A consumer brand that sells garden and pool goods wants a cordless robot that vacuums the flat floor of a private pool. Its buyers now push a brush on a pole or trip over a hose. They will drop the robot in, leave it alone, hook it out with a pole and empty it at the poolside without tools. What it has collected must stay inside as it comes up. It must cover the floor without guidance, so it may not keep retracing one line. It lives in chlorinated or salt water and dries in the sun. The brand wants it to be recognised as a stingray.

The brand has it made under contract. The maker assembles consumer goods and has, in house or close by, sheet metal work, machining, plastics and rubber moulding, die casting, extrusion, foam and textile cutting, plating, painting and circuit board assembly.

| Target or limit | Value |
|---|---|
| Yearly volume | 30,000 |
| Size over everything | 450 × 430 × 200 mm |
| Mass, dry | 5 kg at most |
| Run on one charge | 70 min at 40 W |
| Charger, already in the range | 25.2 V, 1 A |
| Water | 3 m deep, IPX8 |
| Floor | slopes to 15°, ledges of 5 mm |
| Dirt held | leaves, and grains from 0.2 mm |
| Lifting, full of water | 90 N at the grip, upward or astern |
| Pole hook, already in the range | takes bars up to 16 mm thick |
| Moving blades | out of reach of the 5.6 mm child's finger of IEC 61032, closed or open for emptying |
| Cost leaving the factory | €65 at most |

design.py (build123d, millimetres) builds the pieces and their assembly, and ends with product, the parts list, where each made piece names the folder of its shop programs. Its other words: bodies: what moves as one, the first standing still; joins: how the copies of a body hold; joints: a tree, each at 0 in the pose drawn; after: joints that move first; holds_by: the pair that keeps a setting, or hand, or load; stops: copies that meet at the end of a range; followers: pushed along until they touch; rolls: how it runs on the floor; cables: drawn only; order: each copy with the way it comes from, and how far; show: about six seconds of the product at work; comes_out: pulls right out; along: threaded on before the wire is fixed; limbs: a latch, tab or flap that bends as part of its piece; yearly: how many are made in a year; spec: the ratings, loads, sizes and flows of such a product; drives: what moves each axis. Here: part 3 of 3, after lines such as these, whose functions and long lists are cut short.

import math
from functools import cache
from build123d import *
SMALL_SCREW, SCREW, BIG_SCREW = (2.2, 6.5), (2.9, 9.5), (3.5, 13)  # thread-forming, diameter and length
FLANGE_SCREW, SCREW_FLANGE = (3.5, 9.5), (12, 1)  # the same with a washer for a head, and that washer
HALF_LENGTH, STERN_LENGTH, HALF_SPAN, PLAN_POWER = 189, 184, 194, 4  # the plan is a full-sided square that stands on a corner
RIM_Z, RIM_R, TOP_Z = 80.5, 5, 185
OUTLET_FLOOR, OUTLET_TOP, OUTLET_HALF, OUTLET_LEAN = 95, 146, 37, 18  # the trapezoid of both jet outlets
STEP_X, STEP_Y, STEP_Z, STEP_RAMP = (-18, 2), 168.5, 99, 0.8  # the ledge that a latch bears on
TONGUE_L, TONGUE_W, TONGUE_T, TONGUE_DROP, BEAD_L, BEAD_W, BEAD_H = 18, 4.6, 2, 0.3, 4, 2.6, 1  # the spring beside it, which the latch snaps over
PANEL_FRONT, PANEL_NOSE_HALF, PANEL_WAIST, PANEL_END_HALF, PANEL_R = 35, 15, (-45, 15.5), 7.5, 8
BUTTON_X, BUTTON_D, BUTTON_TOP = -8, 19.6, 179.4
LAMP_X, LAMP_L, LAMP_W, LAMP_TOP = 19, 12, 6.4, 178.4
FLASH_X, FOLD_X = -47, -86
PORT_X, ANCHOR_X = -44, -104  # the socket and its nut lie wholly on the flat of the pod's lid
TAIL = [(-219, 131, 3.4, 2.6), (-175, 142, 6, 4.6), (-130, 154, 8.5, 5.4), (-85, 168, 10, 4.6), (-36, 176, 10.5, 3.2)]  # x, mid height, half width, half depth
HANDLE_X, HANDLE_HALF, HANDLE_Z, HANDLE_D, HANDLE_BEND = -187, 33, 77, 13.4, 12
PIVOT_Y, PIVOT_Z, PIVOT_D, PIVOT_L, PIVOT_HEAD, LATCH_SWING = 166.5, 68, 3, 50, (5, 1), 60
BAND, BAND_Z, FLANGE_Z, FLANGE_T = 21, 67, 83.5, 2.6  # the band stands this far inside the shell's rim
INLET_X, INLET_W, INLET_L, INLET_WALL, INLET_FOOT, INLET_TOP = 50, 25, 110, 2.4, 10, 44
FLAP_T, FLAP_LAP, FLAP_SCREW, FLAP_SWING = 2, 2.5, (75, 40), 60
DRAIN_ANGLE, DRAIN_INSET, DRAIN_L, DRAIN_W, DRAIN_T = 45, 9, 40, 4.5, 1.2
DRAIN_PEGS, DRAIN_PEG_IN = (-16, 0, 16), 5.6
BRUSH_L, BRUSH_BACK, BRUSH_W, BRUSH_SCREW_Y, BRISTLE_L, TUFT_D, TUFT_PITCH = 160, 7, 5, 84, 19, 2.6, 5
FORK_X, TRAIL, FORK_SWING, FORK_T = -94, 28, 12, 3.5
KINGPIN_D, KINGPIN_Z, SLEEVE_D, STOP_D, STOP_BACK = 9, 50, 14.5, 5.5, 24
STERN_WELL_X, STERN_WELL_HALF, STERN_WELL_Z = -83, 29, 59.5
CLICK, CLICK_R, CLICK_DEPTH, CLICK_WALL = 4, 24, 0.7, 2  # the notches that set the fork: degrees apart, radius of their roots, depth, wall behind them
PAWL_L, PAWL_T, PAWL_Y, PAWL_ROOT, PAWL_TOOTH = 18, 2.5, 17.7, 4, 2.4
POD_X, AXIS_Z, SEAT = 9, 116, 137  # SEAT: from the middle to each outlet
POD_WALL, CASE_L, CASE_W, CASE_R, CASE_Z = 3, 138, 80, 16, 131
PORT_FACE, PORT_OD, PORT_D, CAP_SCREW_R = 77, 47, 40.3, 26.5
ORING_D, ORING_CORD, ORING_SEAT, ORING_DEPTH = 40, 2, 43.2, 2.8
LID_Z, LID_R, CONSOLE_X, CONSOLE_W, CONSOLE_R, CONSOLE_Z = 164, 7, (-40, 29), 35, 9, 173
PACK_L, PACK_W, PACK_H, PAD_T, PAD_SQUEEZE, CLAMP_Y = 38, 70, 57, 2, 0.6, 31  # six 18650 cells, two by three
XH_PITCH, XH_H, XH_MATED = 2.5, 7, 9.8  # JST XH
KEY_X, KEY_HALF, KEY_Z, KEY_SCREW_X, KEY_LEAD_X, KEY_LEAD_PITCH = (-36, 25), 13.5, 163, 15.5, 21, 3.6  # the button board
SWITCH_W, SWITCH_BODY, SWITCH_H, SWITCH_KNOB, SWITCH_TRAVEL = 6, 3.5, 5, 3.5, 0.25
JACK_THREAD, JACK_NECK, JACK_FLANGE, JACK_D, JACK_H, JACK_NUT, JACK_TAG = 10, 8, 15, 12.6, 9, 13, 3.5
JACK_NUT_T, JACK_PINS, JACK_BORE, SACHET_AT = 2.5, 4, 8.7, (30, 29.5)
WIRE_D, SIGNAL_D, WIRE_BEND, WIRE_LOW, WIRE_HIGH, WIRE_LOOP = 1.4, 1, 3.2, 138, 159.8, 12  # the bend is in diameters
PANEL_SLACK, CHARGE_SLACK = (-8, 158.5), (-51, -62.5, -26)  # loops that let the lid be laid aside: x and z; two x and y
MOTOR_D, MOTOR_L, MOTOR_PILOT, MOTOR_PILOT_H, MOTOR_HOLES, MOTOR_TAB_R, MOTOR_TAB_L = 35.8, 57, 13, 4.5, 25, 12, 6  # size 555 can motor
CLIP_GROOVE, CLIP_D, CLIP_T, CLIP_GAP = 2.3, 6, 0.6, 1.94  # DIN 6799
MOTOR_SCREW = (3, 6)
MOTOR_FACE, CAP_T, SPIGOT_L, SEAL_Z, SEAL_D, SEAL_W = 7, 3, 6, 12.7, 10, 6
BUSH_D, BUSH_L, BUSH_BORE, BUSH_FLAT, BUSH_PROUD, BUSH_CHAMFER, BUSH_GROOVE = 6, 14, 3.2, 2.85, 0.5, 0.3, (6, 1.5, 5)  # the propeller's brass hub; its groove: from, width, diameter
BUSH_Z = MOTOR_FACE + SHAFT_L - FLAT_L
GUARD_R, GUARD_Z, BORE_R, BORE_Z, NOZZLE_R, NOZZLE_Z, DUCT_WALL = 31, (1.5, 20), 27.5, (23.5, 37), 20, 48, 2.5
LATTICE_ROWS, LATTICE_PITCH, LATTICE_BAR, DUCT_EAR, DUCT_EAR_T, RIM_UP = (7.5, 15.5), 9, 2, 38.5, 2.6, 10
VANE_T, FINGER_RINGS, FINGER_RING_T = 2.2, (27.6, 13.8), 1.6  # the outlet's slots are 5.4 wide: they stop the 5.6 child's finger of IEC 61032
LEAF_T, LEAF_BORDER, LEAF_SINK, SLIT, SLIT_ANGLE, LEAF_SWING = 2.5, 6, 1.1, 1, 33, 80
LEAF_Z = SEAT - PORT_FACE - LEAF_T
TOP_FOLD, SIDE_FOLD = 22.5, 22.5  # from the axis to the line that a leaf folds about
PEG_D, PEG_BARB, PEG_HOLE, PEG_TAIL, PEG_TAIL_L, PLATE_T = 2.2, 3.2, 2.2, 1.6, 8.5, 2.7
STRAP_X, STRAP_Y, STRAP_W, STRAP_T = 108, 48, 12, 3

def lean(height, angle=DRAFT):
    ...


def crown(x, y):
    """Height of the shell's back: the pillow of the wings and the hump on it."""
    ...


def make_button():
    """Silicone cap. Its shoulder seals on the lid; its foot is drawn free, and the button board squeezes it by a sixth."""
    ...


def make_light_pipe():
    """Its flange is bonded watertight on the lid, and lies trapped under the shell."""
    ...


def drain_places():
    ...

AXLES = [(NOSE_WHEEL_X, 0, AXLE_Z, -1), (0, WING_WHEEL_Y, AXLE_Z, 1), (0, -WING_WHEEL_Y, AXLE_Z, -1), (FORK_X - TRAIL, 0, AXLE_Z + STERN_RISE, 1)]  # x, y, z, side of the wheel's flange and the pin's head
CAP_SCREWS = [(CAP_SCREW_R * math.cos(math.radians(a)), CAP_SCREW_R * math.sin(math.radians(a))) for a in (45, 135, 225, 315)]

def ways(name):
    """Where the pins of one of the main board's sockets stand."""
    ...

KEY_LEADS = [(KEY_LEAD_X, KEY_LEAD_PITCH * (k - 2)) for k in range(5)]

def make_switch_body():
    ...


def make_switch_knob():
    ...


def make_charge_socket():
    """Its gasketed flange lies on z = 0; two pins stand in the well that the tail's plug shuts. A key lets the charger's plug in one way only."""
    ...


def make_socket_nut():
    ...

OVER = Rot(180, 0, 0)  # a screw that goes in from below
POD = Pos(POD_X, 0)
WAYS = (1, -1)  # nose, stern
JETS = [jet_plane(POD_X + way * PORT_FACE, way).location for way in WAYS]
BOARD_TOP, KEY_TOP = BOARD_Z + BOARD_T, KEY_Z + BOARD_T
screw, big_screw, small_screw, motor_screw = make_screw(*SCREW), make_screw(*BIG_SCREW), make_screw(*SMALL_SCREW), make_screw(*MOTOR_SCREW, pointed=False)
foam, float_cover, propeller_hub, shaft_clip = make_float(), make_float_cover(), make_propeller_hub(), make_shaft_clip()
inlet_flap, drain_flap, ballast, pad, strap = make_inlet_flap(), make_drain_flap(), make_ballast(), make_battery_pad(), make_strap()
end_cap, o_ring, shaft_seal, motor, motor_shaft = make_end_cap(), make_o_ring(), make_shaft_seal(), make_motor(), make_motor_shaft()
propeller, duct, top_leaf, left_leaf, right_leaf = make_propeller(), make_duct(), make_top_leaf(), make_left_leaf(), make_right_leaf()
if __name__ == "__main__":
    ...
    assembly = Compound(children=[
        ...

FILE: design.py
        Pos(BUTTON_X, 0, KEY_TOP) * make_switch_body(),  # Switch body-1
        Pos(BUTTON_X, 0, KEY_TOP) * make_switch_knob(),  # Switch knob-1
        Pos(BUTTON_X, 0) * make_button(),  # Button-1
        Pos(LAMP_X, 0) * make_light_pipe(),  # Light pipe-1
        Pos(PORT_X, 0, LID_Z) * make_charge_socket(),  # Charge socket-1
        Pos(PORT_X, 0, LID_Z - POD_WALL - JACK_NUT_T) * make_socket_nut(),  # Socket nut-1
        *[jet * end_cap for jet in JETS],  # End cap
        *[jet * Pos(x, y, CAP_T) * screw for jet in JETS for x, y in CAP_SCREWS],  # Cap screw
        *[jet * Pos(0, 0, -ORING_DEPTH / 2) * o_ring for jet in JETS],  # O-ring
        *[jet * Pos(0, 0, SEAL_Z) * shaft_seal for jet in JETS],  # Shaft seal
        *[jet * Pos(0, 0, MOTOR_FACE) * motor for jet in JETS],  # Motor
        *[jet * Pos(0, 0, MOTOR_FACE) * motor_shaft for jet in JETS],  # Motor shaft
        *[jet * Pos(side * MOTOR_HOLES / 2, 0, MOTOR_FACE + CAP_T) * motor_screw for jet in JETS for side in (1, -1)],  # Motor screw
        *[jet * Pos(0, 0, BUSH_Z) * propeller_hub for jet in JETS],  # Propeller hub
        *[jet * Pos(0, 0, BUSH_Z + BUSH_PROUD) * propeller for jet in JETS],  # Propeller
        *[jet * Pos(0, 0, BUSH_Z + BUSH_L + 0.05) * shaft_clip for jet in JETS],  # Shaft clip
        *[jet * duct for jet in JETS],  # Duct
        *[jet * Pos(side * DUCT_EAR, 0, GUARD_Z[0] + DUCT_EAR_T) * screw for jet in JETS for side in (1, -1)],  # Duct screw
        *[jet * Pos(0, 0, LEAF_Z) * top_leaf for jet in JETS],  # Top leaf
        *[jet * Pos(0, 0, LEAF_Z) * Rot(0, 0, OUTLET_LEAN) * left_leaf for jet in JETS],  # Left leaf
        *[jet * Pos(0, 0, LEAF_Z) * Rot(0, 0, -OUTLET_LEAN) * right_leaf for jet in JETS],  # Right leaf
        *[POD * Pos(way * STRAP_X, 0, AXIS_Z) * strap for way in WAYS],  # Strap
        *[POD * Pos(way * STRAP_X, side * STRAP_Y, AXIS_Z - STRAP_T) * OVER * screw for way in WAYS for side in (1, -1)],  # Strap screw
    ])


# ---------------------------------------------------------------- product

UP, DOWN = [0, 0, 1], [0, 0, -1]
ENDS, SIDES = ("front", "rear"), ("left", "right")
WHEELS = ("nose wheel", "left wheel", "right wheel", "stern wheel")
COVER_LIFT, FILTER_LIFT, COVER_OFF = 140, 40, {"left latch": LATCH_SWING, "right latch": LATCH_SWING}


def copies(name, count, first=1):
    return [f"{name}-{k}" for k in range(first, first + count)]


def put(names, way=None, travel=20):
    return {"put": names.split(", ") if isinstance(names, str) else names, **({"from": way, "travel": travel} if way else {})}


def moulded(name, material, finish):
    return {name: {"folder": name.lower().replace(" ", "_"), "material": material, "finish": finish}}


def tapping(size, *names):
    return {name: {"bought": "TAPPING %gx%g" % size, "material": "stainless steel 316", "finish": "stainless steel"} for name in names}


def wire(d, colour, *corners):
    """A wire in the pod, bent round at each of its corners."""
    points = [Vector(POD_X + x, y, z) for x, y, z in corners]
    runs = [(b - a).normalized() for a, b in zip(points, points[1:])]
    through = [(points[0], runs[0])]
    for point, before, after in zip(points[1:], runs, runs[1:]):
        reach = lean(WIRE_BEND * d, before.get_angle(after) / 2)
        through += [(point - before * reach, before), (point + after * reach, after)]
    return {"d": d, "finish": colour + " rubber", "through": [["cover", list(point), list(run)] for point, run in [*through, (points[-1], runs[-1])]]}


def into_plug(x, y, low, way):
    """The last corners of a wire: up beside its plug, on that side, and over into it."""
    return (x + way * WIRE_LOOP, y, low), (x + way * WIRE_LOOP, y, WIRE_HIGH), (x, y, WIRE_HIGH), (x, y, BOARD_TOP + XH_MATED - 2)


def wires():
    tab_x, tag_z = PORT_FACE + MOTOR_FACE - MOTOR_L - MOTOR_TAB_L + 2, LID_Z - JACK_NECK - JACK_TAG + 1
    for end, way in zip(ENDS, WAYS):
        for (x, y), colour in zip(ways(end + " motor"), ("black", "red")):
            tab_y = math.copysign(MOTOR_TAB_R, y)
            yield wire(WIRE_D, colour, (way * tab_x, tab_y, AXIS_Z + 1), (way * tab_x, tab_y, WIRE_LOW), *into_plug(x, y, WIRE_LOW, way))
    for (x, y), colour in zip(ways("battery"), ("red", "yellow", "black")):
        yield wire(WIRE_D, colour, (PACK_L / 2 - 2.5, y, WIRE_LOW), *into_plug(x, y, WIRE_LOW, 1))
    near, far, aside = CHARGE_SLACK
    for (x, y), tag_y, z, colour in zip(ways("charge")[::3], (-JACK_PINS / 2, JACK_PINS / 2), (WIRE_LOW + 5.5, WIRE_LOW + 3), ("red", "black")):
        yield wire(WIRE_D, colour, (PORT_X - POD_X, tag_y, tag_z), (PORT_X - POD_X, tag_y, z), (near, aside, z), (far, aside, z), (far, y, z), *into_plug(x, y, z, -1))
    (back, high), low = PANEL_SLACK, BOARD_TOP + 3.6
    for (x, y), (pad_x, pad_y), colour in zip(ways("panel"), KEY_LEADS, ("red", "white", "yellow", "blue", "black")):
        yield wire(SIGNAL_D, colour, (pad_x, pad_y, KEY_Z), (pad_x, pad_y, high), (back, pad_y, high), (back, pad_y, low), *into_plug(x, y, low, -1))


def leaf_limbs(n):
    """The three leaves of an outlet fold outward, each about a line inside its pegs."""
    far, limbs = OUTLET_HALF + 5, []
    for name, turn, low, high, root, axis in (("top", 0, (-far, -far), (far, TOP_FOLD), (0, TOP_FOLD), (-1, 0)),
                                              ("left", OUTLET_LEAN, (-far, -far), (SIDE_FOLD, far), (SIDE_FOLD, 0), (0, 1)),
                                              ("right", -OUTLET_LEAN, (-SIDE_FOLD, -far), (far, far), (-SIDE_FOLD, 0), (0, -1))):
        face = Plane(JETS[n - 1] * Pos(0, 0, LEAF_Z + LEAF_T) * Rot(0, 0, turn))
        limbs.append({"name": f"{ENDS[n - 1]} {name} leaf", "of": f"{name.title()} leaf-{n}", "box": [[*low, -0.1], [*high, LEAF_T + 0.1]],
                      "at": list(face.from_local_coords(root)), "axis": list(face.from_local_coords(axis) - face.origin), "range": [0, LEAF_SWING]})
    return limbs


def tongue_limb(side, way):
    root, tip = way * (STEP_X[1] + 0.5), way * (STEP_X[1] + TONGUE_L + 1)
    inner, outer = way * (STEP_Y - TONGUE_W - 0.5), way * (STEP_Y + 0.5)
    return {"name": f"{side} tongue", "of": "Shell-1", "box": [[min(root, tip), min(inner, outer), STEP_Z - 3], [max(root, tip), max(inner, outer), STEP_Z + 1]],
            "at": [root, way * (STEP_Y - TONGUE_W / 2), STEP_Z - TONGUE_DROP - TONGUE_T / 2], "axis": [0, way, 0], "range": [0, 5]}


def drain_limb(n, place):
    face, root = Plane(place * Pos(0, 0, FLANGE_Z - FLANGE_T - DRAIN_T)), PEG_BARB / 2 - DRAIN_PEG_IN
    return {"name": f"{SIDES[n - 1]} drain flap", "of": f"Drain flap-{n}", "box": [[root, -DRAIN_L, -DRAIN_T - 0.1], [2 * DRAIN_W, DRAIN_L, 0.1]],
            "at": list(face.from_local_coords((root, 0))), "axis": list(face.y_dir), "range": [0, FLAP_SWING]}


def jet_open(end, angle):
    return {f"{end} {leaf} leaf": angle for leaf in ("top", *SIDES)}


def inlets_open(angle):
    return {f"{end} inlet flap": angle for end in ENDS}


def drive_steps(n, way):
    """A motor is built onto its cap, and goes into the pod; propeller and duct follow."""
    out, back = [way, 0, 0], [-way, 0, 0]
    return [{"group": f"drive {n}", "steps": [put(f"End cap-{n}"), put(f"Shaft seal-{n}", out), put(f"O-ring-{n}", back), put(f"Motor-{n}, Motor shaft-{n}", back, 45),
                                              put(copies("Motor screw", 2, 2 * n - 1), out)]},
            put(f"@drive {n}", out, 70), put(copies("Cap screw", 4, 4 * n - 3), out),
            {"group": f"propeller {n}", "steps": [put(f"Propeller hub-{n}"), put(f"Propeller-{n}", out)]},  # it is moulded round its hub, not pushed on
            put(f"@propeller {n}", out), put(f"Shaft clip-{n}", UP),
            {"group": f"duct {n}", "steps": [put(f"Duct-{n}"), put(f"Top leaf-{n}, Left leaf-{n}, Right leaf-{n}", out)]},
            put(f"@duct {n}", out, 45), put(copies("Duct screw", 2, 2 * n - 1), out, 70)]


WHITE, BLACK = "#dcdbd5 plastic", "#1c1c1e plastic"
MOTOR = "brushed DC motor 555, 24 V 40 W, 3600 rpm at 0.07 N m"  # the watts are what it takes; speed and torque are those on the pack's 22.2 V
SWITCH = "tactile switch 6x6x5 SMD, 2.6 N, 50 mA"
FLANGED = {"bought": "thread-forming screw for plastics %gx%g with a 12 mm flange, stainless" % FLANGE_SCREW, "material": "stainless steel 316", "finish": "stainless steel", "grams": 2,
           "threads": [{"male": True, "d": FLANGE_SCREW[0], "pitch": -1.3, "from": [0, 0, 0], "to": [0, 0, -FLANGE_SCREW[1]]}]}
COVER = ["Shell-1", "Panel-1", "Tail-1", "Handle-1", "Pod body-1", "Pod gasket-1", "Pod lid-1", "Battery-1", "Desiccant-1", "Main board-1", "Battery socket-1", "Battery plug-1",
         "Four-way socket-1", "Four-way plug-1", "Panel socket-1", "Panel plug-1", "Button board-1", "Switch body-1", "Button-1", "Light pipe-1", "Charge socket-1", "Socket nut-1",
         *[copy for count, names in ((2, ("Float", "Float cover", "Battery pad", "Button board screw", "End cap", "O-ring", "Shaft seal", "Motor", "Duct", "Top leaf", "Left leaf", "Right leaf", "Strap",
                                          "Two-way socket", "Two-way plug")),
                                     (4, ("Handle screw", "Float screw", "Hanger screw", "Board screw", "Motor screw", "Duct screw", "Strap screw")),
                                     (8, ("Lid screw", "Cap screw"))) for name in names for copy in copies(name, count)]]
SOCKETS_ON_BOARD = [*copies("Two-way socket", 2), "Battery socket-1", "Four-way socket-1", "Panel socket-1"]
PLUGS = [name.replace("socket", "plug") for name in SOCKETS_ON_BOARD]

product = {
    "name": "Cordless pool floor cleaner",
    "yearly": 30000,
    "pieces": {
        # The floats are rigid closed-cell polyurethane, the sponge open-cell polyether foam, the battery's pads self-adhesive EVA, the mesh woven nylon
        # The silicone is Shore A 40; that of the inlet flaps, which bear the water inside when it is lifted, is 60.
        **moulded("Shell", "ASA", WHITE), **moulded("Latch", "ASA", WHITE), **moulded("Panel", "ASA", "#0c0c0e plastic"), **moulded("Handle", "ASA", "#ecd53c plastic"),
        **moulded("Tail", "silicone", "#2a2a2c rubber"), **moulded("Button", "silicone", "#48484a rubber"), **moulded("Light pipe", "PC", "#52d6d8 plastic"),
        **moulded("Float", "foam", "white foam"), **moulded("Float cover", "ASA", WHITE), **moulded("Tray", "PP-GF30", BLACK), **moulded("Stern fork", "PP-GF30", BLACK),
        **moulded("Wheel", "acetal (POM)", BLACK), **moulded("Axle pin", "PA6", BLACK),
        **moulded("Drain flap", "silicone", "black rubber"),
        **moulded("Filter frame", "PP-GF30", "grey plastic"),
        **moulded("Pod body", "PBT-GF30", "dark grey plastic"), **moulded("Pod lid", "PBT-GF30", "dark grey plastic"), **moulded("Pod gasket", "silicone", "red rubber"),
        **moulded("End cap", "PBT-GF30", "dark grey plastic"), **moulded("Propeller", "PP-GF30", "light grey plastic"), **moulded("Duct", "PBT-GF30", BLACK), **moulded("Strap", "PBT-GF30", BLACK),
        **moulded("Top leaf", "silicone", "#2e2e2e rubber"), **moulded("Left leaf", "silicone", "#2e2e2e rubber"), **moulded("Right leaf", "silicone", "#2e2e2e rubber"),
        "Propeller hub": {"folder": "propeller_hub", "material": "brass C360", "finish": "brass"},
        "Ballast plate": {"folder": "ballast_plate", "material": "mild steel S235", "finish": "dark grey paint"},
        "Inlet flap": {"folder": "inlet_flap", "material": "silicone", "finish": "grey rubber"},
        "Mesh": {"folder": "mesh", "material": "fabric", "finish": "white fabric"},
        "Sponge": {"folder": "sponge", "material": "foam", "finish": "blue foam"},
        "Battery pad": {"folder": "battery_pad", "material": "foam", "finish": "black foam"},
        "Main board": {"folder": "main_board", "material": "FR4", "finish": "green plastic"},
        "Button board": {"folder": "button_board", "material": "FR4", "finish": "green plastic"},
        "Motor": {"bought": MOTOR, "material": "steel", "finish": "zinc steel", "grams": 235,
                  "threads": [{"male": False, "d": MOTOR_SCREW[0], "pitch": 0.5, "from": [side * MOTOR_HOLES / 2, 0, 0], "to": [side * MOTOR_HOLES / 2, 0, -4.5]} for side in (1, -1)]},
        "Motor shaft": {"bought": MOTOR, "material": "stainless steel 316", "finish": "stainless steel", "grams": 5},
        "Motor screw": {"bought": "sealing screw M3x6, stainless, with O-ring under the head and locking patch", "material": "stainless steel 316", "finish": "stainless steel", "grams": 0.7,
                        "threads": [{"male": True, "d": MOTOR_SCREW[0], "pitch": 0.5, "from": [0, 0, 0], "to": [0, 0, -MOTOR_SCREW[1]]}]},
        "Shaft clip": {"bought": f"DIN6799 {CLIP_GROOVE}", "material": "stainless steel 316", "finish": "stainless steel"},
        "Shaft seal": {"bought": f"shaft seal 3.17x{SEAL_D}x{SEAL_W}, NBR, twin lips with stainless springs, grease-packed", "material": "rubber NBR", "finish": "black rubber", "grams": 0.6},
        "O-ring": {"bought": f"ORING {ORING_D}x{ORING_CORD}", "material": "rubber EPDM"},
        "Battery": {"bought": "lithium-ion battery pack 6S1P 18650, 22.2 V 2.5 Ah 55.5 Wh, with protection board and thermistor", "material": "PVC", "finish": "blue plastic", "grams": 305},
        "Charge socket": {"bought": "sealed two-pin charge socket M10x1, keyed, IP68, 30 V 3 A", "material": "PA6", "finish": "black plastic", "grams": 3,
                          "threads": [{"male": True, "d": JACK_THREAD, "pitch": 1, "from": [0, 0, 0], "to": [0, 0, -JACK_NECK]}]},
        "Socket nut": {"bought": "panel nut M10x1", "material": "brass", "finish": "nickel", "grams": 1.4,
                       "threads": [{"male": False, "d": JACK_THREAD, "pitch": 1, "from": [0, 0, 0], "to": [0, 0, JACK_NUT_T]}]},
        "Switch body": {"bought": SWITCH, "material": "PA6", "finish": "black plastic", "grams": 0.25},
        "Switch knob": {"bought": SWITCH, "material": "PA6", "finish": "black plastic", "grams": 0.05},
        **{f"{name} {part}": {"bought": f"JST XH {count}-way {kind}, 3 A", "material": "PA6", "finish": "white plastic", "grams": 0.2 * count}
           for name, count in (("Two-way", 2), ("Battery", 3), ("Four-way", 4), ("Panel", 5)) for part, kind in (("socket", "board header"), ("plug", "plug with crimped contacts"))},
        "Desiccant": {"bought": "silica gel sachet 1 g", "material": "paper", "finish": "white paper", "grams": 1},
        "Brush": {"bought": f"strip brush {BRUSH_W}x{BRUSH_L}, nylon bristles 0.15 x {BRISTLE_L}", "material": "PA6", "finish": "black plastic", "grams": 10},
        "Latch pin": {"bought": f"hinge pin {PIVOT_D}x{PIVOT_L}, stainless, with flat head, knurled under the head", "material": "stainless steel 316", "finish": "stainless steel", "grams": 3},
        "Kingpin screw": FLANGED, "Flap screw": FLANGED, "Ballast screw": FLANGED, "Brush screw": FLANGED,
        **tapping(SCREW, "Float screw", "Lid screw", "Board screw", "Cap screw", "Duct screw", "Strap screw"),
        **tapping(BIG_SCREW, "Handle screw", "Hanger screw"), **tapping(SMALL_SCREW, "Button board screw"),
    },
    "bodies": {
        "tray": ["Tray-1"], "cover": COVER, "filter": ["Filter frame-1", "Mesh-1", "Sponge-1"], "key": ["Switch knob-1"], "fork": ["Stern fork-1", "Axle pin-4"],
        **{f"{end} rotor": [f"Motor shaft-{n}", f"Propeller hub-{n}", f"Propeller-{n}", f"Shaft clip-{n}"] for n, end in enumerate(ENDS, 1)},
        **{f"{side} latch": [f"Latch-{n}", f"Latch pin-{n}"] for n, side in enumerate(SIDES, 1)},
        **{name: [f"Wheel-{n}"] for n, name in enumerate(WHEELS, 1)},
    },
    "joins": [
        *[[pin, "Tray-1", "snap"] for pin in copies("Axle pin", 3)], ["Axle pin-4", "Stern fork-1", "snap"],
        ["Mesh-1", "Filter frame-1", "weld"],  # a hot plate melts the frame into the weave; the nylon itself does not fuse
        ["Sponge-1", "Filter frame-1", "rests"],
        ["Panel-1", "Shell-1", "glue"], ["Tail-1", "Shell-1", "snap"], ["Light pipe-1", "Pod lid-1", "glue"], ["Desiccant-1", "Pod body-1", "glue"],
        ["Battery pad-1", "Pod body-1", "glue"], ["Battery-1", "Battery pad-1", "rests"], ["Battery pad-2", "Battery-1", "glue"], ["Switch body-1", "Button board-1", "solder"],
        *[[socket, "Main board-1", "solder"] for socket in SOCKETS_ON_BOARD],
        *[[plug, socket, "press"] for plug, socket in zip(PLUGS, SOCKETS_ON_BOARD)],  # held by their contacts and friction ramps, and pulled by hand
        *[join for n in (1, 2) for join in ([f"Latch pin-{n}", f"Latch-{n}", "press"], [f"Drain flap-{n}", "Tray-1", "snap"], [f"Shaft seal-{n}", f"End cap-{n}", "press"],
                                            [f"Shaft clip-{n}", f"Motor shaft-{n}", "snap"], [f"Propeller-{n}", f"Propeller hub-{n}", "overmould"],
                                            *[[f"{leaf} leaf-{n}", f"Duct-{n}", "snap"] for leaf in ("Top", "Left", "Right")])],
    ],
    "joints": [
        *[{"name": f"{side} latch", "type": "hinge", "on": "tray", "moves": f"{side} latch", "at": [0, way * PIVOT_Y, PIVOT_Z], "axis": [-way, 0, 0], "range": [0, LATCH_SWING],
           "holds_by": [f"Latch-{n}", "Shell-1"]} for n, (side, way) in enumerate(zip(SIDES, WAYS), 1)],
        {"name": "cover", "type": "slide", "on": "tray", "moves": "cover", "at": [0, 0, FLANGE_Z], "axis": UP, "range": [0, COVER_LIFT], "comes_out": True, "holds_by": "hand", "after": COVER_OFF},
        {"name": "filter", "type": "slide", "on": "tray", "moves": "filter", "at": [0, 0, FLANGE_Z], "axis": UP, "range": [0, FILTER_LIFT], "comes_out": True, "holds_by": "hand", "after": {**COVER_OFF, "cover": COVER_LIFT}},
        *[{"name": f"{end} pump", "type": "hinge", "on": "cover", "moves": f"{end} rotor", "at": [POD_X + way * PORT_FACE, 0, AXIS_Z], "axis": [-way, 0, 0]} for end, way in zip(ENDS, WAYS)],
        {"name": "key", "type": "slide", "on": "cover", "moves": "key", "at": [BUTTON_X, 0, KEY_TOP + SWITCH_H], "axis": DOWN, "range": [0, SWITCH_TRAVEL]},
        {"name": "swivel", "type": "hinge", "on": "tray", "moves": "fork", "at": [FORK_X, 0, KINGPIN_Z], "axis": UP, "range": [-FORK_SWING, FORK_SWING], "holds_by": ["Stern fork-1", "Tray-1"]},
        *[{"name": name, "type": "hinge", "on": "fork" if x < 0 else "tray", "moves": name, "at": [x, y, z], "axis": [0, 1, 0]} for name, (x, y, z, _) in zip(WHEELS, AXLES)],
    ],
    "stops": [*[{"joint": f"{side} latch", "at": LATCH_SWING, "between": [f"Latch-{n}", "Tray-1"]} for n, side in enumerate(SIDES, 1)],
              *[{"joint": "swivel", "at": way * FORK_SWING, "between": ["Stern fork-1", "Tray-1"]} for way in WAYS]],
    "limbs": [*leaf_limbs(1), *leaf_limbs(2), *[tongue_limb(side, way) for side, way in zip(SIDES, WAYS)], *[drain_limb(n, place) for n, place in enumerate(drain_places(), 1)],
              *[{"name": f"{end} inlet flap", "of": f"Inlet flap-{n}", "box": [[-INLET_W, -INLET_L, -0.1], [INLET_W / 2 + 1, INLET_L, FLAP_T + 0.1]],
                 "at": [way * (INLET_X + INLET_W / 2 + 1), 0, INLET_TOP + FLAP_T], "axis": [0, way, 0], "range": [0, FLAP_SWING]} for n, (end, way) in enumerate(zip(ENDS, WAYS), 1)],
              {"name": "pawl", "of": "Stern fork-1", "box": [[1 - PAWL_L, PAWL_Y - 0.5, STERN_WELL_Z - FORK_T - 1], [PAWL_TOOTH, CLICK_R + 1, STERN_WELL_Z]],
               "at": [FORK_X + 1 - PAWL_L, PAWL_Y + PAWL_T / 2, STERN_WELL_Z - FORK_T / 2], "axis": DOWN, "range": [0, 3]},
              {"name": "charge cover", "of": "Tail-1", "box": [[FOLD_X, -PANEL_NOSE_HALF, LID_Z - 4], [TAIL[-1][0] + 1, PANEL_NOSE_HALF, TOP_Z]],
               "at": [FOLD_X, 0, crown(FOLD_X, 0) + 3], "axis": [0, -1, 0], "range": [0, 70]}],
    "followers": [*[{"joint": f"{side} tongue", "between": [f"{side} tongue", f"Latch-{n}"], "toward": -1} for n, side in enumerate(SIDES, 1)],
                  {"joint": "pawl", "between": ["pawl", "Tray-1"], "toward": -1}],
    # No wheel is driven: the jet of the pump that runs pushes the cleaner along, and the floor turns the wheels.
    # A pump gives about 110 L/min and 3.2 N; under water the cleaner weighs 7 N, and a slope of 15 degrees asks 2.4 N, with the brush's 0.2.
    # Steering: that weight lies over the wing axle, within 0.03 N m. The jet acts 116 above the floor, well over the drag of hull, inlets and brush,
    # and rocks the cleaner half a degree onto its leading wheel, with 0.1 N m as it starts and 0.2 under way. So it always runs on three wheels:
    #   ahead, on the nose wheel, straight across the pool;
    #   astern, on the stern wheel, round a centre on the wing axle, 1.75, 0.87 or 0.58 m off with the fork one, two or three clicks to either side.
    # The controller varies the time astern, so that each crossing takes a new line. The fork is drawn in its middle notch; it is packed at one click.
    "rolls": {"along": [1, 0, 0], "wheels": [[name, f"Wheel-{n}"] for n, name in enumerate(WHEELS, 1)]},
    "drives": [{"joint": f"{end} pump", "by": [f"Motor-{n}", f"Motor shaft-{n}"], "rated": 0.07, "peak": 0.12, "speed": 21600} for n, end in enumerate(ENDS, 1)],
    # Rails
    #   22.2 V (18 to 25.2), 3 A fuse F1: from the pack, through its protection board, by the three-way lead (plus, thermistor, minus) to J1.
    #   5 V, 30 mA: from regulator U2, for controller U1 and the button board.
    #   25.2 V 1 A: from the charger, by the keyed charge socket and its lead to J4, through switch Q4 and D3 to the pack. Q6 tells U1 of it, which wakes and keeps both pumps off.
    #     J4 has four ways, with the poles on the outer two: its plug fits no other socket, and no other plug fits it.
    #     Q4 is off unless U1 holds it on: only from 0 to 45 C at the pack's thermistor, and until 40 minutes after the pack has reached 24.7 V.
    #   Asleep, the board takes 50 uA, or 0.22 Ah in six months; a run ends with 0.3 Ah left.
    # Loads and inputs
    #   Front pump motor, 1.8 A, 3 A at the most (U1 pulses it, to start it softly and to hold it to 40 W): J2, switched by Q1, freewheel diode D1.
    #   Rear pump motor, the same: J3, switched by Q2, freewheel diode D2. Q3 holds it off while the front one runs.
    #   Shunt R5 gives U1 the motor's current: it tells a jam and running dry.
    #   Shock switch SW1 tells U1 of a wall; it then waits and changes pumps, as it also does when its time for that run is up.
    #   The power button (start and stop: U1 cuts both pumps, and sleeps) and the red and blue lamps: five-way lead to J5.
    #   The 14 W that the motors lose leave by the end caps and the pod's wetted walls; the pack's thermistor stops the pumps at 60 C.
    "cables": list(wires()),
    # The leads are drawn apart from their plugs; in fact they come with the motors, the pack and the lid, and are plugged in before the lid goes down
    "order": [
        {"group": "lid", "steps": [
            put("Pod lid-1"), put("Button-1", DOWN, 40), put("Light pipe-1", UP), put("Charge socket-1", UP, 25), put("Socket nut-1", DOWN),
            {"group": "keypad", "steps": [put("Button board-1"), put("Switch body-1, Switch knob-1", UP)]}, put("@keypad", DOWN, 35), put(copies("Button board screw", 2), DOWN, 30)]},
        {"group": "controller", "steps": [put("Main board-1"), put(SOCKETS_ON_BOARD, UP)]},
        {"group": "pod", "steps": [
            put("Pod body-1"), put("Battery pad-1", UP, 70), put("Battery-1", UP, 70), put("Battery pad-2", UP), put("Desiccant-1", UP), *drive_steps(1, 1), *drive_steps(2, -1),
            put("@controller", UP), put(copies("Board screw", 4), UP), put(PLUGS, UP), put("Pod gasket-1", UP), put("@lid", UP, 30), put(copies("Lid screw", 8), UP, 40)]},
        {"group": "top", "steps": [
            put("Shell-1"), put("Panel-1", UP, 40), put("Handle-1", DOWN), put(copies("Handle screw", 4), DOWN, 25),
            put(copies("Float", 2), DOWN, 55), put(copies("Float cover", 2), DOWN, 55), put(copies("Float screw", 4), DOWN, 40),
            put("@pod", DOWN, 110), put(copies("Hanger screw", 4), DOWN, 85), put(copies("Strap", 2), DOWN, 45), put(copies("Strap screw", 4), DOWN, 50), put("Tail-1", UP, 60)]},
        {"group": "castor", "steps": [put("Stern fork-1"), put("Wheel-4", DOWN, 45), put("Axle pin-4", [0, 1, 0], 45)]},
        {"group": "filter", "steps": [put("Filter frame-1"), put("Mesh-1", DOWN), put("Sponge-1", UP)]},
        put("Tray-1"), put(copies("Wheel", 3), DOWN, 50), put("Axle pin-1, Axle pin-3", [0, -1, 0], 45), put("Axle pin-2", [0, 1, 0], 45),
        put("@castor", DOWN, 55), put("Kingpin screw-1", DOWN, 65), put("Brush-1", DOWN), put(copies("Brush screw", 2), DOWN, 25), put(copies("Drain flap", 2), DOWN, 10),
        put(copies("Inlet flap", 2), UP, 50), put(copies("Flap screw", 4), UP, 60), put("Ballast plate-1", UP, 60), put("Ballast plate-2", UP, 60),
        put(copies("Ballast screw", 2), UP, 60),
        put("@filter", UP, 30), put("@top", UP, 30), *[{"put": [f"Latch-{n}"], "path": [[0, 0, 1.2], [0, way * 45, 0]]} for n, way in enumerate(WAYS, 1)],
        *[put(f"Latch pin-{n}", [way, 0, 0], 70) for n, way in enumerate(WAYS, 1)],
    ],

    "show": [
        {"move": {"swivel": FORK_SWING}, "seconds": 0.4},
        {"move": {"key": SWITCH_TRAVEL}, "light": True, "seconds": 0.2},
        {"move": {"key": 0, "rear pump": 360, **jet_open("rear", LEAF_SWING), **inlets_open(FLAP_SWING)}, "seconds": 0.3},
        {"move": {"rear pump": 3240, "roll": 250}, "seconds": 1.3, "steady": True},
        {"move": {"front pump": 360, **jet_open("rear", 0), **jet_open("front", LEAF_SWING)}, "seconds": 0.4},
        {"move": {"front pump": 3240, "roll": 0}, "seconds": 1.3, "steady": True},
        {"move": {**jet_open("front", 0), **inlets_open(0)}, "seconds": 0.3},
        {"move": COVER_OFF, "seconds": 0.6},
        {"move": {"cover": COVER_LIFT}, "seconds": 1},
        {"move": {"filter": FILTER_LIFT}, "seconds": 0.6},
    ],
    "spec": {"size": [HALF_LENGTH - TAIL[0][0], 2 * HALF_SPAN, 180], "grams": 4400, "volts": 22.2, "watts": 40, "run_hours": 1.17,
             "ip": 68,
             "loads": [{"on": "Handle-1", "newtons": 90, "way": way, "at": [HANDLE_X, 0, HANDLE_Z]} for way in ([-1, 0, 0], UP)],  # hooked out of the pool, full of water
             "flows": [{"of": "water", "in": [way * INLET_X, 0, INLET_FOOT + 3], "out": [POD_X + way * (PORT_FACE + NOZZLE_Z + 2), 0, AXIS_Z + (FINGER_RINGS[0] / 2 + NOZZLE_R) / 2], "open": inlets_open(FLAP_SWING)} for way in WAYS]},
}
